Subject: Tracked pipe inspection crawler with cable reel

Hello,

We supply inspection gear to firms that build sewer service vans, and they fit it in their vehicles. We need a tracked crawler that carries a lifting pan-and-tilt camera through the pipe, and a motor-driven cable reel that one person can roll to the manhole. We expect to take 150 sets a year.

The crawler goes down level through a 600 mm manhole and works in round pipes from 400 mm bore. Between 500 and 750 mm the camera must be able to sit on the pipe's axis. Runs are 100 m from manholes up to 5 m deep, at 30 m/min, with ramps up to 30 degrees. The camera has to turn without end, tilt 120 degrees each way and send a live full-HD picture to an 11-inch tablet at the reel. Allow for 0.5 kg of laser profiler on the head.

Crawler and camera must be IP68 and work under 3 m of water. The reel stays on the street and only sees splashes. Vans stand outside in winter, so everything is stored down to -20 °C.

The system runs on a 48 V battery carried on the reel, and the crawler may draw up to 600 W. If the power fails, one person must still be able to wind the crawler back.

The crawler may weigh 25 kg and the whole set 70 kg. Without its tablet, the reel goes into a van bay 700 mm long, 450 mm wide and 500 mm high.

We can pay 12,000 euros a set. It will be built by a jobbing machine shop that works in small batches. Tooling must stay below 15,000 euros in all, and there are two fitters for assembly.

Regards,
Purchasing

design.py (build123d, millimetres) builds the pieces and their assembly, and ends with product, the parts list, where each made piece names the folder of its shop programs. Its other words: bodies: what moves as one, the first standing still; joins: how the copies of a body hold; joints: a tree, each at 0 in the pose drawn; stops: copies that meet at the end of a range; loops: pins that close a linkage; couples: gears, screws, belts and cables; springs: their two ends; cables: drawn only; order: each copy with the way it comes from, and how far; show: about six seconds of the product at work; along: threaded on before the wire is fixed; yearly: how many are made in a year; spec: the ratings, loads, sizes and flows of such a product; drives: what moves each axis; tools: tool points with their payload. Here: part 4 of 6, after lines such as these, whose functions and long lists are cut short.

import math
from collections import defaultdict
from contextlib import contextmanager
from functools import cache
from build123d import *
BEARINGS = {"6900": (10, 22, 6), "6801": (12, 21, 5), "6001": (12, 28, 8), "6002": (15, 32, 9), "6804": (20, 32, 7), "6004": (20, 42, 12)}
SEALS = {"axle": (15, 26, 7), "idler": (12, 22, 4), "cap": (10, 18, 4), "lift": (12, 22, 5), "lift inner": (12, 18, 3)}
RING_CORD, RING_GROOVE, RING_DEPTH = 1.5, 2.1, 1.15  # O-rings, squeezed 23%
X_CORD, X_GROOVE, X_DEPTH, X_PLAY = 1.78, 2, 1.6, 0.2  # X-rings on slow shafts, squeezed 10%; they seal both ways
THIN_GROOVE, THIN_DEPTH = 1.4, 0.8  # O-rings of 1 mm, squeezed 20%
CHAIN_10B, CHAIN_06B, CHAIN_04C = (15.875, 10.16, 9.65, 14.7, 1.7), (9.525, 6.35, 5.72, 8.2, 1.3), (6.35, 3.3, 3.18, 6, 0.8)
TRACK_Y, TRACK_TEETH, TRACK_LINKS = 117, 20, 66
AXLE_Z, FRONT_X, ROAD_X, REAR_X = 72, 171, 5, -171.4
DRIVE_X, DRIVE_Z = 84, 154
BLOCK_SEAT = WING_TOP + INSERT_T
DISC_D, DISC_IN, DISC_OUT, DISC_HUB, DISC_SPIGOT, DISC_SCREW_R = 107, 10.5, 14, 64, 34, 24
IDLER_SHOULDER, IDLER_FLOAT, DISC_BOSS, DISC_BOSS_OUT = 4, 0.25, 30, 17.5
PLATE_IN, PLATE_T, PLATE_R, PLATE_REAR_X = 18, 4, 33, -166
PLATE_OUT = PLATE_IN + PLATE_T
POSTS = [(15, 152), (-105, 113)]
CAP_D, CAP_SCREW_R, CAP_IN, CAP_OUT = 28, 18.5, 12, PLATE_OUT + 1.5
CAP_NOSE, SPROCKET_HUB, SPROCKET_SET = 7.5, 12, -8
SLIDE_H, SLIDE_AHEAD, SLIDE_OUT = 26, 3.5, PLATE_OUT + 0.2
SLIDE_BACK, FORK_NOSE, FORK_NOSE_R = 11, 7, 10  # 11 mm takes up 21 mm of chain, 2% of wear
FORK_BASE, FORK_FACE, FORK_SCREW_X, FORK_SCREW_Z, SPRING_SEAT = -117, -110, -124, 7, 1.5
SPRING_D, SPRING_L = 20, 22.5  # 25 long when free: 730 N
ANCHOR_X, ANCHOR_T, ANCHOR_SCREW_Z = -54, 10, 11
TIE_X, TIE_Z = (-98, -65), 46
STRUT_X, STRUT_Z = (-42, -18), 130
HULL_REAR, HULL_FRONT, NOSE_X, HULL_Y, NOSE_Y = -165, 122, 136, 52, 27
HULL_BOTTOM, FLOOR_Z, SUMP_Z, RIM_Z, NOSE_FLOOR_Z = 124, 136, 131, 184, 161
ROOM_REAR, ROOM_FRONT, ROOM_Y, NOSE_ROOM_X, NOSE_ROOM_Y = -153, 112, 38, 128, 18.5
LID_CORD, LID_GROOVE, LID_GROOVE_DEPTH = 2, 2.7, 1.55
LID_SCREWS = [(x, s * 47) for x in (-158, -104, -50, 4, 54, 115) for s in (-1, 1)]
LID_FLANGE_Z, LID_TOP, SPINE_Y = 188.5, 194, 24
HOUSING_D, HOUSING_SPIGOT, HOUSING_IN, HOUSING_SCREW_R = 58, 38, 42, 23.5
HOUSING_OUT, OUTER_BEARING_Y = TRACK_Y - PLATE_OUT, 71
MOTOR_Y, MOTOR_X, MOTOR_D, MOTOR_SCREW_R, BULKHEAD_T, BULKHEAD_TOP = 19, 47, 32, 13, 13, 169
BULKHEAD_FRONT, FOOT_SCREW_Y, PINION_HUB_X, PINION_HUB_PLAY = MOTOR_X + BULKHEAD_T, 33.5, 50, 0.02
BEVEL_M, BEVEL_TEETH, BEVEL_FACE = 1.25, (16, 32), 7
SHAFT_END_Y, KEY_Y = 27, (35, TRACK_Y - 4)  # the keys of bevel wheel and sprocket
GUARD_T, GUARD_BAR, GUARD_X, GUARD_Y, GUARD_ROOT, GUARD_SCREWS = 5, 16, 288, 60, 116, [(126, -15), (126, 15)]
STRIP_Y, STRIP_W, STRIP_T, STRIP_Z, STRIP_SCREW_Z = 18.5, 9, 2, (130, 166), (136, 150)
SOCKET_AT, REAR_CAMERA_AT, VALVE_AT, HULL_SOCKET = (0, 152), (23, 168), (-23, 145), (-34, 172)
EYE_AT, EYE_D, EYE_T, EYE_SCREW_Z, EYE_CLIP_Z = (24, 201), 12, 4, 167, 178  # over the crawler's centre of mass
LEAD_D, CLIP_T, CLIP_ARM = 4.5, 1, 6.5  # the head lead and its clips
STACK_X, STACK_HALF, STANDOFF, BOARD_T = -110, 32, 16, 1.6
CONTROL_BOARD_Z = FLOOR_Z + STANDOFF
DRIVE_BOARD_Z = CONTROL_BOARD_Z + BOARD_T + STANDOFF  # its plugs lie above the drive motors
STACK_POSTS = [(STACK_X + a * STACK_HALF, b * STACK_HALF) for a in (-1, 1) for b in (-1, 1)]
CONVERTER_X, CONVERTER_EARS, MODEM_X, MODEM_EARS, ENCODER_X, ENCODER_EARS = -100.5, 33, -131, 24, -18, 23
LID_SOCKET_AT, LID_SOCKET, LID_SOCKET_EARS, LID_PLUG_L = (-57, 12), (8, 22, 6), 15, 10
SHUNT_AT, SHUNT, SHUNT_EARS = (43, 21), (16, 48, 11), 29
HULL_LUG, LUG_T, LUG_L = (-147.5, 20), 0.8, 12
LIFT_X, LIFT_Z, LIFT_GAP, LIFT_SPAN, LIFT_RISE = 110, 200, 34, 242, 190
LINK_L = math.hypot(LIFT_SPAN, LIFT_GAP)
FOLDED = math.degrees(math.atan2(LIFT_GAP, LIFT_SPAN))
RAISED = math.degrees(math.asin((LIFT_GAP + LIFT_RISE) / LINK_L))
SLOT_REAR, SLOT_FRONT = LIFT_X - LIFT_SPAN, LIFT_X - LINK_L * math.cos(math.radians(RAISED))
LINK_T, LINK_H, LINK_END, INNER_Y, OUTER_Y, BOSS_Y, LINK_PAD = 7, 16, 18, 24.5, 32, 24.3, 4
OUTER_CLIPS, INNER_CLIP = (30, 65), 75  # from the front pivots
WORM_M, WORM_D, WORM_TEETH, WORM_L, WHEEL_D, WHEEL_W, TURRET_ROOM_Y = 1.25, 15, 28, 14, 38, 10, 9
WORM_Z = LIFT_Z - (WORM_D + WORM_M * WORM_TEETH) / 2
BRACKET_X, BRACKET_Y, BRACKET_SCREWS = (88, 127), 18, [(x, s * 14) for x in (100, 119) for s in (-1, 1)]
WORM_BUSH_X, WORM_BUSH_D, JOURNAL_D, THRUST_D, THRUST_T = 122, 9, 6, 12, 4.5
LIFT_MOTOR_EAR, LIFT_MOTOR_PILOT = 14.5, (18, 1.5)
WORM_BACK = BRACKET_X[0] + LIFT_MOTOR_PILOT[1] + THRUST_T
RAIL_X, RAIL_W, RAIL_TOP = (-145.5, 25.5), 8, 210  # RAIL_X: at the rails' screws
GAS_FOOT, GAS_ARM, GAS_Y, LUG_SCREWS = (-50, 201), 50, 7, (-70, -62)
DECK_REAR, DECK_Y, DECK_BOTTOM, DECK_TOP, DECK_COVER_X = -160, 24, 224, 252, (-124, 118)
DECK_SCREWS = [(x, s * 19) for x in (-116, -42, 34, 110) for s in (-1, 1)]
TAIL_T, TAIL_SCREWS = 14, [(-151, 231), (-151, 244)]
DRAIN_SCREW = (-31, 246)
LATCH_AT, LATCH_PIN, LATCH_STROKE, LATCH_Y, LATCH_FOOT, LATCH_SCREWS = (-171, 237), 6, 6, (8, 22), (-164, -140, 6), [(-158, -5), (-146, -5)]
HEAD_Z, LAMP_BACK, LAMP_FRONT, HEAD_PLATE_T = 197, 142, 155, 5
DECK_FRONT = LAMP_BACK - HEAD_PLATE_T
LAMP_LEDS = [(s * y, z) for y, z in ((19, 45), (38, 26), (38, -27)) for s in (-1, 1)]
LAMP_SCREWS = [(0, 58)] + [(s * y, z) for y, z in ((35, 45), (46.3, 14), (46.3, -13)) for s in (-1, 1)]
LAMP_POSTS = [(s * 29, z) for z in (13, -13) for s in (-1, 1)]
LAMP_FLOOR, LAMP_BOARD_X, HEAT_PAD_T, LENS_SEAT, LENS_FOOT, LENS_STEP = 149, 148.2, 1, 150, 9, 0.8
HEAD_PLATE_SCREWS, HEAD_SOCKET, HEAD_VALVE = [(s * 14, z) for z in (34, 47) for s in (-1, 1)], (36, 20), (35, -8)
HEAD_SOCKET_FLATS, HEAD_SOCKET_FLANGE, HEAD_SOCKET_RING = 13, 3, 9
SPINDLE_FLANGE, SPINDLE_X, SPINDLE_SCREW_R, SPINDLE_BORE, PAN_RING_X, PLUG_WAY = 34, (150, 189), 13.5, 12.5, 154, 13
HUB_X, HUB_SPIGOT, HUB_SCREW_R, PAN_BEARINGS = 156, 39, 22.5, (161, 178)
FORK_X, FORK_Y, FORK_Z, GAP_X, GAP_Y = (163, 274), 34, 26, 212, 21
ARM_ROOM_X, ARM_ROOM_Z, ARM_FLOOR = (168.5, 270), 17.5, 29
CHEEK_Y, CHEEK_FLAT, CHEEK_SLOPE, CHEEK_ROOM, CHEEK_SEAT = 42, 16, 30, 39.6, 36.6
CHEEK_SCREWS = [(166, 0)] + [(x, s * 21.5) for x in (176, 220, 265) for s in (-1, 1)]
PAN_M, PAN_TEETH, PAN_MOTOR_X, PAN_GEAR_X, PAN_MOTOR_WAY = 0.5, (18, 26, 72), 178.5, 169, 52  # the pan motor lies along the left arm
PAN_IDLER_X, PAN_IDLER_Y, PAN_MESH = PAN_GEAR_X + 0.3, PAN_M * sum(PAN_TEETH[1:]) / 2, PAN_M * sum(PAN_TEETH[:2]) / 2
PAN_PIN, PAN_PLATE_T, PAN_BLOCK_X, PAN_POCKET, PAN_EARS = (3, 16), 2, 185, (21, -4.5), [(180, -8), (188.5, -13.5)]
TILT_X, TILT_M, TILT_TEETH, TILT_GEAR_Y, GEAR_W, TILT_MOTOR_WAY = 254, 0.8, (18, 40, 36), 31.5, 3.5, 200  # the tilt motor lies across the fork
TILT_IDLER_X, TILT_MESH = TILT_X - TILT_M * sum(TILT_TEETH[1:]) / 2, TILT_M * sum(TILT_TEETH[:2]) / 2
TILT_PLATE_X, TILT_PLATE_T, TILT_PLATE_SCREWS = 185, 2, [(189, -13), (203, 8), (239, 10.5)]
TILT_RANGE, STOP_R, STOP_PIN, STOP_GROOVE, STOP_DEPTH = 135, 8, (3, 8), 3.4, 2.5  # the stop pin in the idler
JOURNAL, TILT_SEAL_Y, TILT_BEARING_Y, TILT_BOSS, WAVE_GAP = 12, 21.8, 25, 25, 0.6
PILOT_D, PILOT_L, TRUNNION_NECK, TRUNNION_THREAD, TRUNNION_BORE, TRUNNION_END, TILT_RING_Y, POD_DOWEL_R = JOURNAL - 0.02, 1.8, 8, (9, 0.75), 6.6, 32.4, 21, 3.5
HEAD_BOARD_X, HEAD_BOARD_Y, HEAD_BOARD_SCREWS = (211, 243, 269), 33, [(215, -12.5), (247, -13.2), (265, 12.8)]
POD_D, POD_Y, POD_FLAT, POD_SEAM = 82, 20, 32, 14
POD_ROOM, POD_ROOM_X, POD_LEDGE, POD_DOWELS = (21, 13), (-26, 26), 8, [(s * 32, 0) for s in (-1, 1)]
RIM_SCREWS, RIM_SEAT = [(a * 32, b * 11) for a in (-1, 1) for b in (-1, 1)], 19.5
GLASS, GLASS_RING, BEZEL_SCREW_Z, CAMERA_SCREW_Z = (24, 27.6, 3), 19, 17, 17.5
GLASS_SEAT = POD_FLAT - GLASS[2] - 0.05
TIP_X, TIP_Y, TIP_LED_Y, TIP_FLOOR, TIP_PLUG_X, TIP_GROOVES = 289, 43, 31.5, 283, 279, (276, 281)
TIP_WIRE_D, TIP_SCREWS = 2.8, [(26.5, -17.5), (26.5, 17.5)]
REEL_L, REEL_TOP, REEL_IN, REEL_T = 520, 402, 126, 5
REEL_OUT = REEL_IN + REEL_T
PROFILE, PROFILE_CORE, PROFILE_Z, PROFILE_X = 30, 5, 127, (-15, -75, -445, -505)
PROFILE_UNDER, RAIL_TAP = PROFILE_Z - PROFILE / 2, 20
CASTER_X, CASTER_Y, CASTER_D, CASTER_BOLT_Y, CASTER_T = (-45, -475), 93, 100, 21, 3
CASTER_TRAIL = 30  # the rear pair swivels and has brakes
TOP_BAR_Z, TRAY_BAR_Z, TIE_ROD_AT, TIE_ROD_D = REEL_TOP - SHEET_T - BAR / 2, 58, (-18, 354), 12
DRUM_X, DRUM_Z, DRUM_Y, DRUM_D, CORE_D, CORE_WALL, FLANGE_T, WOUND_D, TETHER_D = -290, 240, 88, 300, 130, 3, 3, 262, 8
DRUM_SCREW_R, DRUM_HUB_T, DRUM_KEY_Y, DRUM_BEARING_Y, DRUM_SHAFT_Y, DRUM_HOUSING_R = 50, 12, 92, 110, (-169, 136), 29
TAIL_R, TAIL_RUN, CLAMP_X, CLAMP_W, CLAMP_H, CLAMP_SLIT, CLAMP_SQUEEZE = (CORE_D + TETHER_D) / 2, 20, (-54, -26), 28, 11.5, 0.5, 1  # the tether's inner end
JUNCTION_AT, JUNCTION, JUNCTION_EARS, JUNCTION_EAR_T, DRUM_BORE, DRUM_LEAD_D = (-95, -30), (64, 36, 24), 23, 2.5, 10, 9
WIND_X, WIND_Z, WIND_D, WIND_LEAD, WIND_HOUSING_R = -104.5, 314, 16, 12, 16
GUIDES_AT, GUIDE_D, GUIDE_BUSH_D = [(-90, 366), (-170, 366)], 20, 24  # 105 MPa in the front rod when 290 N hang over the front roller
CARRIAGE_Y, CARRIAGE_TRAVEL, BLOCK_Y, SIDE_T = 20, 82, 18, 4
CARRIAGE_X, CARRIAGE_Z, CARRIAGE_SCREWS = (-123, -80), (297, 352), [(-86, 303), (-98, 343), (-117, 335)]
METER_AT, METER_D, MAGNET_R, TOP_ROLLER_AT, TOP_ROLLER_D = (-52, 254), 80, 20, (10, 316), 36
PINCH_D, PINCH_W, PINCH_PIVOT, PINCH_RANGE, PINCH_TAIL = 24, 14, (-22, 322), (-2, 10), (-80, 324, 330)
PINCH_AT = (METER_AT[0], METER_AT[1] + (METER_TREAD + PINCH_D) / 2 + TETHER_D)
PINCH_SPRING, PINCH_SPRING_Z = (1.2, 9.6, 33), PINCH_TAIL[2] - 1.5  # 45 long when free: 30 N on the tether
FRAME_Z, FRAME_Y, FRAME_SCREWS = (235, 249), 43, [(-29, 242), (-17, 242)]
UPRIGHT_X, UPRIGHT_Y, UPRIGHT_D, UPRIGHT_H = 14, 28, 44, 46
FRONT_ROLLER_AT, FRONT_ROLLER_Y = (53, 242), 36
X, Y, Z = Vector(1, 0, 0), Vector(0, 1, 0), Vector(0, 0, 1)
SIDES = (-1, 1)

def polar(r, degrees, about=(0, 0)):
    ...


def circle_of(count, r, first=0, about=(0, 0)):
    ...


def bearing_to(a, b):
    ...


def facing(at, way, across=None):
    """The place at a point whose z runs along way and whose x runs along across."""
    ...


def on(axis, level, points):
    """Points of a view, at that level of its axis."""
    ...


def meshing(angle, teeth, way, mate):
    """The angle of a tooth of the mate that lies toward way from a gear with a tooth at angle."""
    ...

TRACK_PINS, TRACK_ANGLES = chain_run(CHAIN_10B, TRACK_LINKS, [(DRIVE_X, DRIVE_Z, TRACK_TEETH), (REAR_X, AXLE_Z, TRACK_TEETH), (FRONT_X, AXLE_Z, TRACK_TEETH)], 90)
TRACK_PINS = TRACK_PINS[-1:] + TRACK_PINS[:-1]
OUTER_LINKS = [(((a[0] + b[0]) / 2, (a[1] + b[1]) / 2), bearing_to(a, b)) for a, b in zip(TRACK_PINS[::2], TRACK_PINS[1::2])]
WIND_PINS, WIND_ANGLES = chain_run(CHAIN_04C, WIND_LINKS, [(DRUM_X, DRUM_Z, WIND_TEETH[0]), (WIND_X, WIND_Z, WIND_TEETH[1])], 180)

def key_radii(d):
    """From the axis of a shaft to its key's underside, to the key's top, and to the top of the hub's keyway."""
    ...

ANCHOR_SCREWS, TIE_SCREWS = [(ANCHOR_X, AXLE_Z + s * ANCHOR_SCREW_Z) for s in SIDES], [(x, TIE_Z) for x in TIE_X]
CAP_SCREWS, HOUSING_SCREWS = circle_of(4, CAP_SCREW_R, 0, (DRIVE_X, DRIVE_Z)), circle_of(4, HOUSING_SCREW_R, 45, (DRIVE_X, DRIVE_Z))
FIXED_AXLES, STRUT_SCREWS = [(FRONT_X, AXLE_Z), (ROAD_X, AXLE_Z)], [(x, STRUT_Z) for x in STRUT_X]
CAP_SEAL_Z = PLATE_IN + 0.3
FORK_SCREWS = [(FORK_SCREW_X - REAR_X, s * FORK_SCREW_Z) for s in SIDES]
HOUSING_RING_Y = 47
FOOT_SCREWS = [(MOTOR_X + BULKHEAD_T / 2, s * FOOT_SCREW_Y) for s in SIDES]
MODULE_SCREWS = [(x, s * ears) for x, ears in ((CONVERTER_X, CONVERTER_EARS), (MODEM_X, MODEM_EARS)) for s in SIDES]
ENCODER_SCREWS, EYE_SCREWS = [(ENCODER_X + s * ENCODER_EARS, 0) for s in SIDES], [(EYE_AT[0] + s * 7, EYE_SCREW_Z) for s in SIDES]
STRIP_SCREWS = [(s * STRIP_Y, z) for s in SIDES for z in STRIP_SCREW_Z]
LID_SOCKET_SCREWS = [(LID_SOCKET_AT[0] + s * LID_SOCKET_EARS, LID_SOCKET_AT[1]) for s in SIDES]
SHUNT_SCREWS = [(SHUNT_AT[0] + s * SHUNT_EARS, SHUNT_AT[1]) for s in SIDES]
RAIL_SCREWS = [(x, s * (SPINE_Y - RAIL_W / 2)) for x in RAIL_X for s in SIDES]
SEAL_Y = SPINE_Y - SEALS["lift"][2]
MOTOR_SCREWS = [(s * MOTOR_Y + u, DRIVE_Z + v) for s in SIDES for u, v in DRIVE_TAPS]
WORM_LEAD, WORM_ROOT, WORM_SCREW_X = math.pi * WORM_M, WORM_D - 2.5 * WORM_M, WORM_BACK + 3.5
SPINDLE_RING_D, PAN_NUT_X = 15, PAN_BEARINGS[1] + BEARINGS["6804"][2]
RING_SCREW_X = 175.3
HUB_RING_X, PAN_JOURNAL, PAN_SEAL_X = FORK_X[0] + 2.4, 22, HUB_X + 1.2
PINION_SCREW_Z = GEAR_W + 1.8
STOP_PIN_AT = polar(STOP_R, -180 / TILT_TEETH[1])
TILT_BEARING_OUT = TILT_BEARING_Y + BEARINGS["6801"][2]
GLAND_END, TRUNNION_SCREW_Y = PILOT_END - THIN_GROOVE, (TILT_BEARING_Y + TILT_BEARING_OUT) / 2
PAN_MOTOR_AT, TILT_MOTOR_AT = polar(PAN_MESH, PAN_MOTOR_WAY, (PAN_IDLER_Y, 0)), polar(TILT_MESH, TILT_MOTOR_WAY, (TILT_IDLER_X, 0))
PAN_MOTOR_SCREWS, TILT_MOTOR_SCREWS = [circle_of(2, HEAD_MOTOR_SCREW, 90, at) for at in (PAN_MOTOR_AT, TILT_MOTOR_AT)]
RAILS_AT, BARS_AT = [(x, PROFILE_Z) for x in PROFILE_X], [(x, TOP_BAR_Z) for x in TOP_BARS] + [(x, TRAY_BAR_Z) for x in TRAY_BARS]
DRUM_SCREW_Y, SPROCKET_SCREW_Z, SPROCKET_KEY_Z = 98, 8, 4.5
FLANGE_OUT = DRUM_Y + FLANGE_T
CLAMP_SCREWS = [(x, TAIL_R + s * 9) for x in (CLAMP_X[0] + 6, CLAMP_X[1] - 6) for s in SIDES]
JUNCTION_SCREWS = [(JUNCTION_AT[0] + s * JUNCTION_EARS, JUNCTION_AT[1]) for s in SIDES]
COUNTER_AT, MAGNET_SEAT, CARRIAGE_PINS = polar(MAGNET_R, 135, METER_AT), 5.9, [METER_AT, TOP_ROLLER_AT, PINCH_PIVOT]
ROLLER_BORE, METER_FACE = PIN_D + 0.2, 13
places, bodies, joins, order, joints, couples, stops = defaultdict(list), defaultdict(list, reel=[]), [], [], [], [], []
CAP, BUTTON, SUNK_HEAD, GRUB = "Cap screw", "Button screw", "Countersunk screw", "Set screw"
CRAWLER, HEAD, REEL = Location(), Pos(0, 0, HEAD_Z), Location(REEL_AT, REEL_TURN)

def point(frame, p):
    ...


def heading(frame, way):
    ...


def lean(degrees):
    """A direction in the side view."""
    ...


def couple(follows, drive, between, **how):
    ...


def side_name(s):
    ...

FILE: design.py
def build_axle(bench, s):
    side, out = side_name(s), Y * s
    shaft_body, axis = f"{side} drive shaft", facing((DRIVE_X, 0, DRIVE_Z), Y * s, Z)
    wheel_at = axis * Pos(0, 0, MOTOR_Y)
    wheel = bench.put("Bevel wheel", wheel_at, [out * -18, Z * 70], body=shaft_body)
    with bench.aside(f"{side} axle", out, 60) as axle:
        housing = axle.put("Axle housing", axis)
        for way in (-out, out):  # back to back: one lip holds the hull's gas, the other the water
            axle.put("Axle seal", facing((DRIVE_X, s * (HOUSING_OUT - SEALS["axle"][2]), DRIVE_Z), way), out, 30, press=housing)
        axle.put("Axle O-ring", axis * Pos(0, 0, HOUSING_RING_Y), -out, 20)
        with axle.aside(f"{side} shaft", -out, 110, shaft_body) as inner:
            shaft = inner.put("Drive shaft", axis)
            for y, way in ((HOUSING_IN, -out), (OUTER_BEARING_Y, out)):
                inner.bearing("6002", axis * Pos(0, 0, y), way, (shaft_body, shaft), ("hull", housing), 80)
        axle.key(12, axis, KEY_Y[0], shaft_body)
    bench.set_screw(4, 5, wheel_at, KEY_Y[0] - MOTOR_Y, key_radii(12)[1], shaft_body)
    bench.joint(f"{side} track", shaft_body, (DRIVE_X, s * OUTER_BEARING_Y, DRIVE_Z), Y)
    return wheel


def build_hull(bench):
    hull = bench.put("Hull", Pos())
    bench.several("Hull socket", on(Y, ROOM_Y, [HULL_SOCKET]), -Y, 30)
    wheels = {s: build_axle(bench, s) for s in SIDES}
    with bench.aside("drive motors", [X * -12, Z * 70]) as drives:
        bulkhead = drives.put("Motor bulkhead", Pos())
        for s in SIDES:
            side, spin = side_name(s), Rot(0, 0, 180 / BEVEL_TEETH[0])
            at, apex = facing((MOTOR_X, s * MOTOR_Y, DRIVE_Z), X, Z), facing((DRIVE_X, s * MOTOR_Y, DRIVE_Z), -X, Z) * spin
            ring, _ = drives.bearing("6801", at * Pos(0, 0, BULKHEAD_T - BEARINGS["6801"][2]), X, (f"{side} pinion", None), ("hull", bulkhead), 20)
            _, shaft = drives.gearmotor("Drive gearmotor", "Drive motor shaft", at, at * spin.inverse(), f"{side} pinion", -X, 40)
            drives.screws(BUTTON, 3, 18, on(X, BULKHEAD_FRONT, [p for p in MOTOR_SCREWS if s * p[0] > 0]), X)
            # The flat of the motor's shaft drives the pinion, which slides in by hand; retaining compound takes up its play on the shaft and in the bearing.
            pinion = drives.put("Bevel pinion", apex, X, 30, f"{side} pinion")
            joins.extend([pinion, seat, "glue"] for seat in (ring, shaft))
            bench.joint(f"{side} motor", f"{side} pinion", (MOTOR_X, s * MOTOR_Y, DRIVE_Z), X)
            couple(f"{side} motor", f"{side} track", [pinion, wheels[s]], ratio=s * BEVEL_TEETH[1] / BEVEL_TEETH[0])
    bench.screws(CAP, 4, 40, on(Z, BULKHEAD_TOP, FOOT_SCREWS), Z)
    for piece, at in (("Tether socket", SOCKET_AT), ("Rear camera", REAR_CAMERA_AT), ("Fill valve", VALVE_AT)):
        bench.several(piece, on(X, HULL_REAR, [at]), -X)
    # Each bonding lug lies on a spot that is masked from the coating.
    bench.put("Bonding lug", facing((*HULL_LUG, FLOOR_Z), Z, -Y), Z)
    bench.screws(BUTTON, 4, 8, on(Z, FLOOR_Z + LUG_T, [HULL_LUG]), Z)
    # From the floor up: every lead, and each branch of the lid's harness, is plugged in before the next board covers its socket.
    bench.put("Hull converter", Pos(CONVERTER_X, 0, FLOOR_Z), Z)
    bench.put("Tether modem", Pos(MODEM_X, 0, FLOOR_Z), Z)
    bench.screws(CAP, 3, 8, on(Z, FLOOR_Z + 2, MODULE_SCREWS), Z)
    for board, z in (("Control board", CONTROL_BOARD_Z), ("Drive board", DRIVE_BOARD_Z)):
        bench.several("Standoff", on(Z, z - STANDOFF, STACK_POSTS), Z, 70)
        bench.put(board, Pos(STACK_X, 0, z), Z)
    bench.screws(CAP, 3, 6, on(Z, DRIVE_BOARD_Z + BOARD_T, STACK_POSTS), Z)
    bench.several("Tether plug", on(X, HULL_REAR - 5, [SOCKET_AT]), -X)
    bench.put("Guard", Pos(0, 0, HULL_BOTTOM), -Z)
    bench.screws(BUTTON, 6, 16, on(Z, HULL_BOTTOM, GUARD_SCREWS), -Z)
    bench.several("Nose strip", [(NOSE_X, s * STRIP_Y, 0) for s in SIDES], X, 20)
    bench.screws(SUNK_HEAD, 2.5, 8, on(X, NOSE_X + STRIP_T, STRIP_SCREWS), X)
    bench.put("Lid seal", Pos(0, 0, RIM_Z - LID_GROOVE_DEPTH + LID_CORD / 2), Z, 20)
    return hull


def thrust_bearing(bench, x, way):
    at = facing((x, 0, WORM_Z), way)
    bench.step([bench.copy("Thrust race", at, "worm"), bench.copy("Thrust seat", at)], X, 20)

def build_lid(bench):
    """Worm, wheel and thrust bearings are packed with synthetic worm gear grease."""
    axis = facing((LIFT_X, 0, LIFT_Z), Y, lean(90 - FOLDED))
    spin = facing((LIFT_X, 0, WORM_Z), X, Z) * Rot(0, 0, FOLDED * WORM_TEETH)
    with bench.aside("lid", Z) as top:
        lid = top.put("Lid", Pos())
        wheel = top.put("Worm wheel", axis, -Z, body="outer links")
        with top.aside("lift shaft", Y, 90, "outer links") as keyed:
            keyed.put("Lift shaft", axis)
            keyed.put("Lift key", axis, Vector(heading(axis, X)), 20)
        for s in SIDES:
            top.several("Shaft bush", [(LIFT_X, s * (TURRET_ROOM_Y + 0.2), LIFT_Z)], Y * s, press=lid)
            top.put("Lift inner seal", facing((LIFT_X, s * SEAL_Y, LIFT_Z), Y * -s), Y * s, 40, press=lid)  # its lip faces the hull's gas
            top.several("Lift seal", [(LIFT_X, s * SEAL_Y, LIFT_Z)], Y * s, press=lid)
        with top.aside("worm drive", -Z, 50) as drive:
            bracket = drive.put("Worm bracket", Pos())
            drive.put("Worm bush", facing((0, 0, WORM_Z), X), [X * -10, Z * -30], press=bracket)
            with drive.aside("lift motor", -X, 60) as motor:
                motor.gearmotor("Lift gearmotor", "Lift motor shaft", facing((BRACKET_X[0], 0, WORM_Z), X), spin * Pos(0, 0, BRACKET_X[0] - LIFT_X), "worm")
                thrust_bearing(motor, WORM_BACK, -X)
                worm = motor.put("Worm", spin, X, 30, "worm")
                motor.set_screw(3, 3, spin, WORM_SCREW_X - LIFT_X, 2.5, "worm")
                thrust_bearing(motor, WORM_BUSH_X - THRUST_T, X)
            drive.screws(CAP, 3, 8, [(BRACKET_X[0] - 3, s * LIFT_MOTOR_EAR, WORM_Z) for s in SIDES], -X)
        top.screws(CAP, 3, 25, on(Z, WORM_Z - 12 + 3.2, BRACKET_SCREWS), -Z)
        top.put("Video encoder", facing((ENCODER_X, 0, RIM_Z), -Z, Y), -Z, 20)
        top.put("Shunt regulator", facing((*SHUNT_AT, RIM_Z), -Z, Y), -Z, 20)  # on heat paste: lid and hull are its sink
        under = facing((*LID_SOCKET_AT, RIM_Z), -Z, Y)
        socket = top.put("Lid socket", under, -Z, 20)
        top.screws(CAP, 3, 8, on(Z, RIM_Z - 2, ENCODER_SCREWS + LID_SOCKET_SCREWS + SHUNT_SCREWS), -Z)
        # All the lid's leads end in this socket. The harness's loop lets the lid stand on edge beside the hull while its plug goes in or out.
        top.put("Lid plug", under, -Y, 20, snap=socket)
    bench.screws(SUNK_HEAD, 4, 12, on(Z, LID_FLANGE_Z, LID_SCREWS), Z)
    # The lift finds its zero by creeping down against the ends of the slots at a third of its current limit, and backs the worm off into its play.
    bench.joint("lift", "outer links", (LIFT_X, 0, LIFT_Z), Y, range=[0, round(RAISED - FOLDED, 2)], after={"lift latch": LATCH_STROKE})
    bench.joint("lift worm", "worm", (LIFT_X, 0, WORM_Z), X)
    couple("lift worm", "lift", [worm, wheel], ratio=WORM_TEETH)


OUTER_WAY, INNER_WAY, DECK_PIVOT = 180 - FOLDED, 180 + FOLDED, (LIFT_X, LIFT_Z + LIFT_GAP)
GAS_PIN, CROSSING, DECK_PIN = [polar(r, OUTER_WAY, (LIFT_X, LIFT_Z)) for r in (GAS_ARM, LINK_L / 2, LINK_L)]
ROLLER_AT, GAS_WAY = (SLOT_REAR, LIFT_Z), lean(bearing_to(GAS_FOOT, GAS_PIN))


def washered(bench, thread, length, points, way, body):
    """Cap screws on plain washers."""
    bench.several(f"Washer M{thread}", points, way, 20, body)
    bench.screws(CAP, thread, length, [Vector(p) + way * WASHERS[thread][2] for p in points], way, body)


WASHERS = {4: (4.3, 9, 0.8), 6: (6.4, 12, 1.6), 10: (10.5, 20, 2)}


def build_lift(bench):
    with bench.aside("gas struts", Z) as gas:
        lug = gas.put("Strut lug", facing((0, 0, LID_TOP), -Y))
        gas.put("Strut pin", facing(*on(Y, 0, [GAS_FOOT]), Y), Y, 30, press=lug)
        for s in SIDES:
            gas.step([gas.copy("Gas strut barrel", facing(*on(Y, s * GAS_Y, [GAS_FOOT]), GAS_WAY, GAS_WAY.cross(Y)), "strut barrels"),
                      gas.copy("Gas strut rod", facing(*on(Y, s * GAS_Y, [GAS_PIN]), -GAS_WAY, GAS_WAY.cross(Y)), "strut rods")], Y * s, 30)
            gas.several("Washer M3", on(Y, s * (GAS_Y + 2.8), [GAS_FOOT]), Y * s, 20)
            gas.screws(BUTTON, 3, 6, on(Y, s * (GAS_Y + 3.6), [GAS_FOOT]), Y * s)
    bench.screws(BUTTON, 3, 10, [(x, 0, LID_TOP + 4) for x in LUG_SCREWS], Z)
    for s in SIDES:
        with bench.aside(f"{side_name(s)} roller", Z, 40, "inner links") as roller:
            roller.put("Roller stub", facing(*on(Y, 0, [ROLLER_AT]), Y * s))
            roller.several("Pivot bush", on(Y, s * 16.6, [ROLLER_AT]), Y * s, 30)
        bench.put("Slide rail", facing((0, s * (SPINE_Y - RAIL_W / 2), LID_TOP), -Y), Z)
    bench.screws(BUTTON, 3, 22, on(Z, RAIL_TOP, RAIL_SCREWS), Z)
    bench.put("Latch post", facing((0, 0, 0), -Y), Z)
    bench.screws(CAP, 4, 12, on(Z, LID_TOP + LATCH_FOOT[2], LATCH_SCREWS), Z)

    def inner_link(group, s):
        link = group.put("Inner link", facing(*on(Y, s * INNER_Y, [DECK_PIVOT]), Y * s, lean(INNER_WAY)))
        group.several("Pivot bush", on(Y, s * INNER_Y, [CROSSING]), Y * s, 20, press=link)

    with bench.aside("left inner link", Y, 80, "inner links") as group:
        inner_link(group, 1)
        group.put("Short pin", facing(*on(Y, 0, [DECK_PIVOT]), Y), -Y, 30)
    with bench.aside("deck", -Y, 80, "deck") as group:
        deck = group.put("Deck", Pos())
        group.put("Pivot sleeve", facing(*on(Y, -DECK_Y, [DECK_PIVOT]), Y), Y, 60, press=deck)
        group.put("Pivot sleeve", facing(*on(Y, -DECK_Y, [DECK_PIN]), Y), Y, 60, "outer links")
        group.put("Tail arm", facing((0, 0, 0), -Y), -X, 40)
        for s in SIDES:
            group.screws(BUTTON, 4, 22, on(Y, s * DECK_Y, TAIL_SCREWS), Y * s)
            group.screws(BUTTON, 3, 6, on(Y, s * DECK_Y, [DRAIN_SCREW]), Y * s)  # it drains the pocket under the cover
        group.put("Deck cover", Pos(0, 0, DECK_TOP), Z, 20)
        group.screws(SUNK_HEAD, 3, 8, on(Z, DECK_TOP + 3, DECK_SCREWS), Z)
    with bench.aside("right inner link", -Y, 40, "inner links") as group:
        inner_link(group, -1)
    for s in SIDES:
        washered(bench, 4, 10, on(Y, s * (INNER_Y + LINK_T), [DECK_PIVOT, ROLLER_AT]), Y * s, "inner links")
    pins = [GAS_PIN, CROSSING, DECK_PIN]
    bench.several("Long pin", on(Y, 0, pins), Y, 90, "outer links")
    for s in SIDES:
        bench.put("Outer link", facing((LIFT_X, s * OUTER_Y, LIFT_Z), Y * s, lean(OUTER_WAY)), Y * s, 40, "outer links")
        washered(bench, 4, 10, on(Y, s * (OUTER_Y + LINK_T), pins), Y * s, "outer links")
        washered(bench, 6, 12, [(LIFT_X, s * (OUTER_Y + LINK_T), LIFT_Z)], Y * s, "outer links")
    latch = facing(*on(Y, LATCH_Y[1], [LATCH_AT]), Y)
    body, pin = bench.step([bench.copy("Latch body", latch), bench.copy("Latch pin", latch, "latch pin")], Y, 40)
    bench.joint("lift latch", "latch pin", latch.position, Y, "slide", range=[0, LATCH_STROKE], holds_by=[pin, body])
    stops.extend({"joint": "lift latch", "at": at, "between": [pin, body]} for at in (0, LATCH_STROKE))
    bench.joint("scissor crossing", "inner links", *on(Y, 0, [CROSSING]), Y, base="outer links")
    bench.joint("deck pivot", "deck", *on(Y, 0, [DECK_PIVOT]), Y, base="inner links")
    bench.joint("strut foot", "strut barrels", *on(Y, 0, [GAS_FOOT]), Y)
    bench.joint("strut stroke", "strut rods", *on(Y, 0, [GAS_FOOT]), GAS_WAY, "slide", "strut barrels")


POD = facing((TILT_X, 0, 0), Y)


def in_pod(x, points):
    """Points of the pod's front view."""
    return [(POD * Pos(x, *p)).position for p in points]


def build_spindle(bench):
    with bench.aside("pan spindle", -X, 50) as hub:
        axis, fixed = facing((0, 0, 0), X), "deck"
        housing = hub.put("Fork hub", axis)
        hub.put("Pan seal", axis * Pos(0, 0, PAN_SEAL_X + X_GROOVE / 2), X, 20)
        hub.put("Hub O-ring", axis * Pos(0, 0, HUB_RING_X), X, 20)
        spindle = hub.put("Head spindle", axis, -X, 50, fixed)
        hub.bearing("6804", axis * Pos(0, 0, PAN_BEARINGS[0]), X, (fixed, spindle), ("fork", housing))
        ring_gear = hub.put("Pan gear", axis, X, 40, fixed)
        hub.set_screw(2.5, 3, axis, RING_SCREW_X, 9.4, fixed)
        hub.bearing("6804", axis * Pos(0, 0, PAN_BEARINGS[1]), X, (fixed, spindle), ("fork", None))
        hub.put("Spindle nut", axis * Pos(0, 0, PAN_NUT_X), X, 20, fixed)
        hub.step([hub.copy("Head slip ring", axis * Pos(0, 0, PAN_RING_X), fixed, glue=spindle), hub.copy("Head slip ring rotor", axis * Pos(0, 0, PAN_RING_X))], X, 40)
    bench.screws(CAP, 2.5, 10, on(X, HUB_X + 3, circle_of(4, HUB_SCREW_R, 45)), -X)
    bench.joint("pan", "fork", (PAN_BEARINGS[0], 0, 0), X, base="deck")
    return ring_gear


def tip_frame(s):
    return facing((0, 0, 0), X, Y * s)


def build_tip_lamp(bench, s, fork):
    """Its leads are laid in their groove before the tilt motor's plate covers it."""
    front = tip_frame(s)
    with bench.aside(f"{side_name(s)} tip lamp", X, 30) as tip:
        lamp = tip.put("Tip lamp", front)
        tip.put("Tip board", front * Pos(TIP_LED_Y, 0, TIP_FLOOR - BOARD_T), -X, 20, glue=lamp)
        tip.put("Tip window", front * Pos(0, 0, TIP_X - 2), X, 20, glue=lamp)
    bench.screws(CAP, 2.5, 16, on(X, TIP_X - 4, [(s * y, z) for y, z in TIP_SCREWS]), X)
    joins.append([bench.put("Tip potting", front, "poured", glue=lamp), fork, "glue"])
    bench.screws(BUTTON, 3, 4, [(TIP_PLUG_X, s * TIP_Y, 0)], Y * s)


def build_pod(bench, ring):
    """ring: the right bearing's inner ring, which places the pod along its axis."""
    with bench.aside("pod", X, 80, "pod") as pod:
        body = pod.put("Pod", POD)
        pod.several("Pod dowel", in_pod(POD_SEAM - 5, POD_DOWELS), X, 20, press=body)
    with bench.aside("tilt gear", -Y, 40, "pod") as right:
        axis = facing((TILT_X, 0, 0), -Y)
        gear = right.put("Tilt gear", axis, press=ring)
        right.put("Gear dowel", axis * Pos(POD_DOWEL_R, 0, GLAND_END - 2.5), Y, 20, press=gear)
        right.put("Gear O-ring", axis * Pos(0, 0, GLAND_END + THIN_GROOVE / 2), Y, 20)
    bench.screws(BUTTON, 3, 22, [(TILT_X, -TILT_GEAR_Y - GEAR_W, 0)], -Y, "pod")
    # The slip ring comes out with the trunnion, once the left cover and the board are off and the camera's plug is drawn.
    with bench.aside("trunnion", Y, 40, "pod") as left:
        left.put("Trunnion", POD)
        left.put("Wave washer", POD * Pos(0, 0, TILT_BEARING_OUT), -Y, 30)
        left.put("Trunnion O-ring", POD * Pos(0, 0, GLAND_END + THIN_GROOVE / 2), -Y, 20)
        capsule = POD * Pos(0, 0, TILT_RING_Y)
        left.step([left.copy("Tilt slip ring", capsule), left.copy("Tilt slip ring rotor", capsule, "fork")], Y, 30)
        left.set_screw(2, 2, POD, TRUNNION_SCREW_Y, TRUNNION_BORE / 2 - 0.05)
    camera = bench.put("Zoom camera", POD, X, 70, "pod")
    bench.screws(CAP, 2, 6, in_pod(POD_LEDGE + 2, [(s * CAMERA_SCREW_Z, 0) for s in SIDES]), X, "pod")
    bench.put("Camera plug", POD, X, 20, "pod", press=camera)
    bench.put("Pod O-ring", facing(*in_pod(POD_SEAM - RING_DEPTH + RING_CORD / 2, [(0, 0)]), X, Z), X, 40, "pod")
    with bench.aside("pod lid", X, 40, "pod") as front:
        front.put("Pod lid", POD)
        for piece, depth in (("Window O-ring", POD_FLAT - GLASS_SEAT + RING_DEPTH - RING_CORD / 2), ("Window", GLASS[2]), ("Bezel", 0)):
            front.put(piece, facing(*in_pod(POD_FLAT - depth, [(0, 0)]), X, Z), X, 20)
        front.screws(BUTTON, 2.5, 5, in_pod(POD_FLAT + 1.5, [(s * BEZEL_SCREW_Z, 0) for s in SIDES]), X)
    bench.screws(CAP, 2.5, 12, in_pod(RIM_SEAT, RIM_SCREWS), X, "pod")
    return gear


def build_tilt(bench, fork):
    idler_angle = meshing(0, TILT_TEETH[2], 180, TILT_TEETH[1])
    with bench.aside("tilt motor", -Y, 80) as motor:
        foot = (TILT_MOTOR_AT[0], -ARM_FLOOR, TILT_MOTOR_AT[1])
        spin = facing(foot, -Y, lean(meshing(idler_angle, TILT_TEETH[1], TILT_MOTOR_WAY, TILT_TEETH[0])))
        motor.put("Tilt motor plate", facing((0, -ARM_FLOOR, 0), -Y))
        motor.gearmotor("Head gearmotor", "Head motor shaft", facing(foot, -Y, Z), spin, "tilt pinion", Y, 20)
        motor.screws(SUNK_HEAD, 2, 5, on(Y, -ARM_FLOOR - TILT_PLATE_T, TILT_MOTOR_SCREWS), -Y)
        seat = spin * Pos(0, 0, TILT_GEAR_Y - ARM_FLOOR)
        pinion = motor.put("Tilt pinion", seat, -Y, 20, "tilt pinion")
        motor.set_screw(2, 3, seat, PINION_SCREW_Z, 1, "tilt pinion")
    bench.screws(SUNK_HEAD, 2, 6, on(Y, -ARM_FLOOR - TILT_PLATE_T, TILT_PLATE_SCREWS), -Y)
    rings = {}
    for s in SIDES:
        bench.several("Tilt seal", [(TILT_X, s * (TILT_SEAL_Y + X_GROOVE / 2), 0)], Y * s)
        rings[s], _ = bench.bearing("6801", facing((TILT_X, s * TILT_BEARING_Y, 0), Y * s), Y * s, ("pod", None), ("fork", fork))
    gear = build_pod(bench, rings[-1])
    bench.several("Idler pin", [(TILT_IDLER_X, 6 - ARM_FLOOR, 0)], -Y, press=fork)
    with bench.aside("tilt idler", -Y, 30, "tilt idler") as pinned:
        at = facing((TILT_IDLER_X, 0, 0), -Y, lean(180 / TILT_TEETH[1]))
        idler = pinned.put("Tilt idler", at)
        stop_pin = pinned.put("Stop pin", at * Pos(*STOP_PIN_AT, TILT_GEAR_Y + GEAR_W - STOP_PIN[1]), Y, 20, press=idler)
    # The tilt finds its zero against its stop pin; the pan by the head board's gravity sensor, against the hull's.
    bench.joint("tilt", "pod", (TILT_X, 0, 0), -Y, range=[-TILT_RANGE, TILT_RANGE])
    stops.extend({"joint": "tilt", "at": s * TILT_RANGE, "between": [stop_pin, fork]} for s in SIDES)
    bench.joint("tilt idler", "tilt idler", (TILT_IDLER_X, -TILT_GEAR_Y, 0), -Y)
    bench.joint("tilt motor", "tilt pinion", foot, -Y)
    couple("tilt idler", "tilt", [idler, gear], ratio=-TILT_TEETH[2] / TILT_TEETH[1])
    couple("tilt motor", "tilt idler", [pinion, idler], ratio=-TILT_TEETH[1] / TILT_TEETH[0])


def build_pan(bench, ring_gear):
    idler_angle = meshing(0, PAN_TEETH[2], 0, PAN_TEETH[1])
    foot, pin_at, flat = (PAN_MOTOR_X, *PAN_MOTOR_AT), facing((0, PAN_IDLER_Y, 0), X), (0, *polar(1, 180 + meshing(idler_angle, PAN_TEETH[1], PAN_MOTOR_WAY, PAN_TEETH[0])))
    with bench.aside("pan motor", Y, 40) as motor:
        bracket = motor.put("Pan motor bracket", Pos())
        motor.put("Pan pin", pin_at * Pos(0, 0, PAN_BLOCK_X - PAN_PIN[1]), -X, 30, press=bracket)
        motor.gearmotor("Head gearmotor", "Head motor shaft", facing(foot, -X, Z), facing(foot, -X, flat), "pan pinion", X, 20)
        motor.screws(SUNK_HEAD, 2, 5, on(X, PAN_MOTOR_X - PAN_PLATE_T, PAN_MOTOR_SCREWS), -X)
        seat = facing((PAN_GEAR_X, *PAN_MOTOR_AT), X, flat)
        pinion = motor.put("Pan pinion", seat, -X, 20, "pan pinion")
        motor.set_screw(2, 3, seat, PINION_SCREW_Z, 1, "pan pinion")
        idler = motor.put("Pan idler", pin_at * Rot(0, 0, idler_angle), -X, 20, "pan idler")
    bench.screws(CAP, 2.5, 10, on(Y, ARM_FLOOR + 4, PAN_EARS), Y)
    bench.joint("pan idler", "pan idler", (PAN_GEAR_X, PAN_IDLER_Y, 0), X)
    bench.joint("pan motor", "pan pinion", foot, X)
    couple("pan idler", "pan", [idler, ring_gear], ratio=PAN_TEETH[2] / PAN_TEETH[1])
    couple("pan motor", "pan idler", [pinion, idler], ratio=-PAN_TEETH[1] / PAN_TEETH[0])


def build_fork(bench):
    fork = bench.put("Fork", Pos())
    ring_gear = build_spindle(bench)
    for s in SIDES:
        build_tip_lamp(bench, s, fork)
    build_tilt(bench, fork)
    build_pan(bench, ring_gear)
    bench.several("Board spacer", on(Y, ARM_FLOOR, HEAD_BOARD_SCREWS), Y)
    bench.put("Head board", facing((0, HEAD_BOARD_Y, 0), Y), Y, 20)
    bench.screws(CAP, 2, 10, on(Y, HEAD_BOARD_Y + BOARD_T, HEAD_BOARD_SCREWS), Y)
    for s in SIDES:
        bench.put("Cheek gasket", facing((0, s * FORK_Y, 0), Y * s), Y * s, 20)
        bench.put("Cheek cover", facing((0, 0, 0), Y * s), Y * s, 20)
        bench.screws(CAP, 2, 8, on(Y, s * CHEEK_SEAT, CHEEK_SCREWS), Y * s)


def build_head(bench):
    with bench.aside("head plate", X, 30) as back:
        back.put("Head plate", facing((DECK_FRONT, 0, 0), X))
        back.several("Socket O-ring", on(X, DECK_FRONT - THIN_DEPTH / 2, [HEAD_SOCKET]), -X, 20)
        back.several("Head socket", on(X, DECK_FRONT, [HEAD_SOCKET]), -X, 20)
        back.several("Head valve", on(X, DECK_FRONT, [HEAD_VALVE]), -X, 20)
    bench.several("Head plate sealing screw", on(X, LAMP_BACK, HEAD_PLATE_SCREWS), X, 26)
    with bench.aside("camera head", X, 40) as head:
        with head.aside("fork", body="fork") as fork:
            build_fork(fork)
        head.put("Spindle O-ring", facing((SPINDLE_X[0] + RING_DEPTH - RING_CORD / 2, 0, 0), X), -X, 20)
        with head.aside("lamp housing", -X, 30) as lamps:
            housing = lamps.put("Lamp housing", Pos())
            lamps.several("Lens O-ring", on(X, LENS_SEAT + LENS_STEP / 2, LAMP_LEDS), X, 20)
            lamps.several("Lamp lens", on(X, LENS_SEAT, LAMP_LEDS), X, glue=housing)
            lamps.put("Lamp O-ring", facing((LAMP_BACK + RING_DEPTH - RING_CORD / 2, 0, 0), X), -X, 20)
        head.several("Spindle sealing screw", on(X, SPINDLE_X[0] - 4, circle_of(4, SPINDLE_SCREW_R, 45)), -X, 20)
        head.put("Lamp heat pad", facing((LAMP_BOARD_X, 0, 0), X), -X, 20)
        head.put("Lamp board", facing((LAMP_BOARD_X - BOARD_T, 0, 0), X), -X, 20)
        head.screws(CAP, 2, 5, on(X, LAMP_BOARD_X - BOARD_T, LAMP_POSTS), -X)
    bench.screws(CAP, 2.5, 14, on(X, LAMP_FRONT - 3, LAMP_SCREWS), X)
    bench.put("Head plug", facing(*on(X, DECK_FRONT - HEAD_SOCKET_FLANGE, [HEAD_SOCKET]), -X), [X * -7.5, Y * 40])


def on_link(pivot, way, y, along):
    """The place of a clip on the upper edge of a left link."""
    return facing(*on(Y, y + LINK_T / 2, [polar(LINK_H / 2, way - 90, polar(along, way, pivot))]), lean(way - 90), -lean(way))


# body, place and screw length, from hull to head; the head lead crosses each pivot in a loop
CLIPS = [("hull", facing((EYE_AT[0], HULL_Y + EYE_T, EYE_CLIP_Z), Y, -X), 4), *[("outer links", on_link((LIFT_X, LIFT_Z), OUTER_WAY, OUTER_Y, along), 6) for along in OUTER_CLIPS],
         ("inner links", on_link(DECK_PIVOT, INNER_WAY, INNER_Y, INNER_CLIP), 6)]


def build_eyes(bench):
    """The lifting eyes, and the clips of the head lead."""
    for s in SIDES:
        bench.put("Lifting eye", facing((0, s * HULL_Y + EYE_T * (s > 0), 0), -Y), Y * s, 20)
        bench.screws(BUTTON, 5, 12, on(Y, s * (HULL_Y + EYE_T), EYE_SCREWS), Y * s)
    for body, at, length in CLIPS:
        up = Vector(heading(at, Z))
        bench.put("Cable clip", at, up, 20, body)
        bench.screws(BUTTON, 3, length, [at.position + up * CLIP_T], up, body)


def build_idler(bench, s, name, x, angle):
    """The room between its lip seals is packed with waterproof grease."""
    axis = facing((x, s * TRACK_Y, AXLE_Z), Y, lean(angle))
    axle, rings = bench.put("Idler axle", axis), {}
    for e in SIDES:
        _, rings[e] = bench.bearing("6001", facing((x, s * TRACK_Y + e * IDLER_SHOULDER, AXLE_Z), Y * e), Y * e, (bench.body, axle), (name, None), 30)
    sprocket = bench.put("Idler sprocket", axis, Y, 40, name)
    for e in SIDES:
        at = facing((x, s * TRACK_Y, AXLE_Z), Y * e, lean(angle + 45 + 45 * e))
        guide = bench.put("Guide disc", at, Y * e, 30, name, press=rings[e])
        bench.put("Idler seal", at * Pos(0, 0, DISC_BOSS_OUT - SEALS["idler"][2]), Y * e, 20, name, press=guide)
        bench.screws(SUNK_HEAD, 4, 16, [(at * Pos(*p, DISC_OUT)).position for p in circle_of(2, DISC_SCREW_R)], Y * e, name)
    bench.joint(name, name, (x, s * TRACK_Y, AXLE_Z), Y)
    return sprocket


ROAD_ANGLE = min((abs(x - ROAD_X), (x - ROAD_X) / CHAIN_10B[0] * 360 / TRACK_TEETH - 90) for x, z in TRACK_PINS if z < AXLE_Z)[1]
SPRING_X, ROD_L = FORK_FACE - SPRING_SEAT, 58
springs = []


def build_track(bench, s):
    side, out, slide = side_name(s), Y * s, f"{side_name(s)} tension fork"
    axis, sprockets = facing((DRIVE_X, s * TRACK_Y, DRIVE_Z), out, Z), {}

    def level(offset):
        return s * (TRACK_Y + offset)

    def plate_screws(group, e):
        washered(group, 6, 14, on(Y, level(e * PLATE_OUT), FIXED_AXLES + POSTS), out * e, "hull")
        group.screws(BUTTON, 4, 12, on(Y, level(e * PLATE_OUT), ANCHOR_SCREWS), out * e)
        group.screws(BUTTON, 3, 10, on(Y, level(e * PLATE_OUT), TIE_SCREWS), out * e)
        group.put("Slide cover", facing((REAR_X, level(e * SLIDE_OUT), AXLE_Z), out * e), out * e, 20, slide)
        group.screws(CAP, 6, 14, [(REAR_X, level(e * (SLIDE_OUT + 2)), AXLE_Z)], out * e, slide)
        group.screws(BUTTON, 3, 8, on(Y, level(e * (SLIDE_OUT + 2)), [(REAR_X + u, AXLE_Z + v) for u, v in FORK_SCREWS]), out * e, slide)

    with bench.aside(f"{side} track frame", out, 70) as frame:
        plate = frame.put("Inner plate", facing((0, level(-PLATE_OUT), 0), -Y) * Pos(0, 0, -PLATE_T * (s > 0)))
        with frame.aside(f"{side} tensioner", out, 50, slide) as tension:
            with tension.aside(f"{side} rear wheel") as wheel:
                sprockets["rear"] = build_idler(wheel, s, f"{side} rear wheel", REAR_X, TRACK_ANGLES[1])
            fork = tension.put("Tension fork", Pos(REAR_X, level(0), AXLE_Z), X, 80)
        with frame.aside(f"{side} spring", [X * 2, out * 50]) as push:
            along = facing((0, level(0), AXLE_Z), X, Z)
            push.put("Spring anchor", Pos(ANCHOR_X, level(0), AXLE_Z))
            rod = push.put("Tension rod", along * Pos(0, 0, SPRING_X + SLIDE_AHEAD + ROD_L), -X, 30)
            for x in (ANCHOR_X - ANCHOR_T / 2 - 5, SPRING_X + SPRING_L + 7, SPRING_X + SPRING_L + 2):  # one nut locks the rod in the anchor, two set the spring
                push.put("Tension nut", along * Pos(0, 0, x), -X, 60)
            push.put("Washer M10", along * Pos(0, 0, SPRING_X + SPRING_L), -X, 40)
            spring = push.put("Die spring", along * Pos(0, 0, SPRING_X), -X, 40)
        for name, x, angle in (("road", ROAD_X, ROAD_ANGLE), ("front", FRONT_X, TRACK_ANGLES[2])):
            with frame.aside(f"{side} {name} wheel", out, 50) as wheel:
                sprockets[name] = build_idler(wheel, s, f"{side} {name} wheel", x, angle)
        frame.several("Plate post", on(Y, level(0), POSTS), out)
        frame.put("Tie block", Pos(sum(TIE_X) / 2, level(0), TIE_Z), out, 50)
        plate_screws(frame, -1)
    bench.put("Track strut", facing((sum(STRUT_X) / 2, s * HULL_Y, STRUT_Z), out), -Z, 140)
    bench.screws(CAP, 5, 55, on(Y, level(-PLATE_IN), HOUSING_SCREWS), out)
    bench.screws(CAP, 6, 60, on(Y, level(-PLATE_IN), STRUT_SCREWS), out)
    shaft_body = f"{side} drive shaft"
    bench.key(12, axis, KEY_Y[1] - TRACK_Y, shaft_body)
    driver = bench.put("Drive sprocket", axis, out, 50, shaft_body)
    bench.set_screw(4, 10, axis, SPROCKET_SET, key_radii(12)[1], shaft_body)
    with bench.aside(f"{side} outer plate", out, 40) as outer:
        outer.put("Outer plate", facing((0, level(PLATE_IN), 0), -Y) * Pos(0, 0, -PLATE_T * (s > 0)))
        cap = outer.put("Hub cap", axis, -out, 20)
        outer.screws(BUTTON, 3, 10, on(Y, level(PLATE_OUT), CAP_SCREWS), out)
        outer.put("Cap seal", axis * Pos(0, 0, CAP_SEAL_Z), -out, 30, press=cap)
        outer.bearing("6900", axis * Pos(0, 0, CAP_IN), -out, (shaft_body, f"Drive shaft-{SIDES.index(s) + 1}"), ("hull", cap))
        outer.put("Idler seal", axis * Pos(0, 0, CAP_NOSE + SEALS["idler"][2]) * Rot(180, 0, 0), -out, 20, press=cap)
    plate_screws(bench, 1)
    chain = bench.put("Track chain", facing((0, level(0), 0), -Y), "wound")
    bench.joint(f"{side} tensioner", slide, (REAR_X, level(0), AXLE_Z), X, "slide", range=[-SLIDE_BACK, SLIDE_AHEAD])
    stops.extend({"joint": f"{side} tensioner", "at": at, "between": [fork, other]} for at, other in ((-SLIDE_BACK, plate), (SLIDE_AHEAD, rod)))
    springs.append({"copy": spring, "from": ["hull", [SPRING_X + SPRING_L, level(0), AXLE_Z]], "to": [slide, [SPRING_X, level(0), AXLE_Z]]})
    for name, sprocket in sprockets.items():
        couple(f"{side} {name} wheel", f"{side} track", [sprocket, driver], belt=chain)

def build_treads(bench):
    for middle, way in OUTER_LINKS:
        out = lean(way - 90)
        feet = [Vector(p) for s in SIDES for p in on(Y, s * TRACK_Y, [middle])]
        for at in [facing(p, out, lean(way)) for p in feet]:
            with bench.aside(f"tread {len(places['Tread plate']) + 1}", out, 20) as tread:
                tread.put("Tread block", at, out, 20, overmould=tread.put("Tread plate", at))
        bench.several("Tread screw", [p + out * BLOCK_SEAT for p in feet], out, 18)


def side_view(y, at=(0, 0), angle=0):
    """The place of a piece that is drawn in the side view, its z toward the viewer."""
    return facing((at[0], y, at[1]), -Y, lean(angle))


def build_drum(bench):
    axis = facing((DRUM_X, 0, DRUM_Z), Y)
    core = bench.put("Drum core", axis)
    for s in SIDES:
        end = facing((DRUM_X, 0, DRUM_Z), Y * s)
        bench.put("Drum hub", end, Y * s, 30, weld=core)
        bench.put("Drum flange", end * Pos(0, 0, DRUM_Y), Y * s, 30)
        bench.screws(BUTTON, 5, 12, on(Y, s * (DRUM_Y + FLANGE_T), circle_of(4, DRUM_SCREW_R, 45, (DRUM_X, DRUM_Z))), Y * s)
    with bench.aside("drum shaft", -Y, 260) as keyed:
        shaft = keyed.put("Drum shaft", axis)
        for s in SIDES:
            keyed.key(25, axis, s * DRUM_KEY_Y)
    for s in SIDES:
        bench.set_screw(6, 6, facing((DRUM_X, 0, DRUM_Z), Y * s), DRUM_SCREW_Y, key_radii(25)[1])
    bench.put("Junction box", axis * Pos(*JUNCTION_AT, FLANGE_OUT) * Rot(0, 0, 90), Y, 40)
    bench.screws(CAP, 3, 5, [(axis * Pos(*p, FLANGE_OUT + JUNCTION_EAR_T)).position for p in JUNCTION_SCREWS], Y)
    tether = bench.put("Tether", axis, "wound", linked=core)
    bench.put("Tether clamp", axis, Y, 30, clamp=tether)
    bench.screws(BUTTON, 4, 14, [(axis * Pos(*p, FLANGE_OUT + CLAMP_H)).position for p in CLAMP_SCREWS], Y)
    bench.several("Shaft plug", [(DRUM_X, DRUM_SHAFT_Y[1], DRUM_Z)], Y, 20, press=shaft)
    return shaft


def build_carriage(bench):
    y = CARRIAGE_Y
    block = bench.put("Carriage block", side_view(y))
    bench.step([bench.copy("Guide bush", side_view(y + BLOCK_Y, at), press=block, snap=block) for at in GUIDES_AT], -Y, 50)
    # The nut has half a millimetre of play round the screw: it only pushes the carriage along, and the two rods carry the tether's pull.
    nut, screw = bench.step([bench.copy("Wind nut", side_view(y + BLOCK_Y, (WIND_X, WIND_Z))), bench.copy("Wind screw", facing((WIND_X, 0, WIND_Z), Y, lean(WIND_ANGLES[1])), "wind screw")], -Y, 160)
    bench.set_screw(4, 5, side_view(y, (WIND_X, WIND_Z), 180), 0, 13)
    bench.put("Carriage cheek", side_view(y + BLOCK_Y + SIDE_T), Y, 120)
    bench.step([bench.copy("Roller pin", side_view(y, at)) for at in CARRIAGE_PINS], -Y, 50)
    bench.put("Wheel spacer", side_view(y + BLOCK_Y - 0.25, METER_AT), -Y, 50)
    with bench.aside("measuring wheel", -Y, 50, "measuring wheel") as meter:
        wheel = meter.put("Measuring wheel", facing(*on(Y, y, [METER_AT]), Y))
        meter.several("Magnet", on(Y, y + METER_FACE - 3, circle_of(6, MAGNET_R, 0, METER_AT)), Y, press=wheel)
    bench.put("Wheel spacer", side_view(y - METER_FACE - 0.25, METER_AT), -Y, 20)
    bench.put("Top roller", side_view(y, TOP_ROLLER_AT), -Y, 50, "top roller")
    with bench.aside("pinch arm", -Y, 50, "pinch arm") as pinch:
        arm = pinch.put("Pinch arm", side_view(y))
        pinch.put("Pinch roller", side_view(y, PINCH_AT), -Z, 30, "pinch roller")
        pinch.put("Pinch pin", side_view(y + 16, PINCH_AT), -Y, 40, press=arm)
    bench.put("Carriage cheek", side_view(y - BLOCK_Y), -Y, 200)
    for s in SIDES:
        bench.screws(BUTTON, 4, 12, on(Y, y + s * (BLOCK_Y + SIDE_T), CARRIAGE_SCREWS + CARRIAGE_PINS), Y * s)
    spring_foot, spring_head = [Vector(PINCH_AT[0], y, PINCH_SPRING_Z + z) for z in (0, PINCH_SPRING[2])]
    spring = bench.put("Pinch spring", Pos(spring_foot), Z, 60)
    bench.screws(GRUB, 12, 10, [spring_head + Z * 10], Z)
    springs.append({"copy": spring, "from": ["carriage", point(REEL, spring_head)], "to": ["pinch arm", point(REEL, spring_foot)]})
    bench.joint("pinch arm", "pinch arm", *on(Y, y, [PINCH_PIVOT]), Y, range=list(PINCH_RANGE))
    bench.joint("pinch roller", "pinch roller", *on(Y, y, [PINCH_AT]), Y, base="pinch arm")
    stops.extend({"joint": "pinch arm", "at": at, "between": [arm, block]} for at in PINCH_RANGE)
    bench.several("Payout sensor", on(Y, y + BLOCK_Y + SIDE_T, [COUNTER_AT]), Y)
    with bench.aside("roller frame", X, 80) as frame:
        frame.put("Roller frame", Pos(0, y, 0))
        with frame.aside("front roller", X, 40) as front:
            front.put("Front pin", side_view(y, FRONT_ROLLER_AT))
            front.put("Front roller", side_view(y, FRONT_ROLLER_AT), Y, 80, "front roller")
        for s in SIDES:
            foot, name = (UPRIGHT_X, y + s * UPRIGHT_Y, FRAME_Z[1]), f"{side_name(s)} upright roller"
            frame.screws(BUTTON, 4, 14, on(Y, y + s * FRAME_Y, [FRONT_ROLLER_AT]), Y * s)
            frame.put("Upright roller", Pos(foot) * Pos(0, 0, 0.3), Z, 30, name)
            frame.several("Shoulder screw", [foot], Z, 70)
            frame.screws(BUTTON, 4, 14, [(UPRIGHT_X, y + s * (UPRIGHT_Y + 3 + 14), sum(FRAME_Z) / 2)], Y * s)  # its tip locks the shoulder screw; its head stands clear
            bench.joint(name, name, foot, Z)
    for s in SIDES:
        bench.screws(CAP, 4, 25, on(Y, y + s * FRAME_Y, FRAME_SCREWS), Y * s)
    for name, at in (("measuring wheel", METER_AT), ("top roller", TOP_ROLLER_AT), ("front roller", FRONT_ROLLER_AT)):
        bench.joint(name, name, *on(Y, y, [at]), Y)
    return nut, screw


def reel_side(bench, s, shaft, screw):
    """A side plate with its two bearings."""
    bench.put(*(("Open side plate", side_view(REEL_OUT)) if s > 0 else ("Drive side plate", side_view(-REEL_IN))))
    for piece, size, at, first, r, thread, length, inner in (("Drum housing", "6004", (DRUM_X, DRUM_Z), 90, DRUM_HOUSING_R, 5, 16, ("drum", shaft)), ("Wind housing", "6900", (WIND_X, WIND_Z), 270, WIND_HOUSING_R, 4, 12, ("wind screw", screw))):
        foot = facing(*on(Y, s * REEL_IN, [at]), Y * -s, lean(first))
        housing = bench.put(piece, foot, Y * -s, 30)
        bench.screws(SUNK_HEAD, thread, length, on(Y, s * REEL_OUT, circle_of(3, r, first, at)), Y * s)
        bench.bearing(size, foot * Pos(0, 0, 4), Y * -s, inner, ("reel", housing))


def reel_screws(bench, s):
    bench.screws(SUNK_HEAD, 6, 12, on(Y, s * REEL_OUT, RAILS_AT), Y * s)
    bench.screws(SUNK_HEAD, 6, 16, on(Y, s * REEL_OUT, GUIDES_AT), Y * s)
    bench.screws(SUNK_HEAD, 5, 16, on(Y, s * REEL_OUT, BARS_AT), Y * s)
    bench.screws(BUTTON, 5, 16, on(Y, s * REEL_OUT, [TIE_ROD_AT]), Y * s)


def build_casters(bench, end, x):
    bench.step([bench.copy("Base rail", side_view(0, (x + a * PROFILE, PROFILE_Z))) for a in SIDES])
    for s in SIDES:
        name, middle = f"{end} {side_name(s)} caster", (x, s * CASTER_Y, CASTER_D / 2)
        bolts = [(x + a * PROFILE, s * CASTER_Y + b * CASTER_BOLT_Y) for a in SIDES for b in SIDES]
        if end == "front":
            kind, carrier, hub, frame = "Caster", bench.body, middle, [bench.copy("Caster fork", Pos(middle))]
        else:
            kind, carrier, hub = "Swivel caster", f"{side_name(s)} swivel", (x - CASTER_TRAIL, *middle[1:])
            frame = [bench.copy("Swivel caster plate", Pos(middle)), bench.copy("Swivel caster fork", Pos(hub), carrier)]
            bench.joint(carrier, carrier, (*middle[:2], PROFILE_UNDER - 6), Z)
        bench.step([*frame, *[bench.copy(f"{kind} {part}", facing(hub, Y), name) for part in ("hub", "tyre")]], -Z)
        bench.joint(name, name, hub, Y, base=carrier)
        for b in SIDES:
            bench.step([bench.copy("Caster nut", facing(p, -Z)) for p in on(Z, PROFILE_UNDER - CASTER_T, bolts) if b * (p[1] - middle[1]) > 0], Y * b, 20)
        bench.screws(CAP, 6, 40, on(Z, PROFILE_UNDER + PROFILE, bolts), Z)
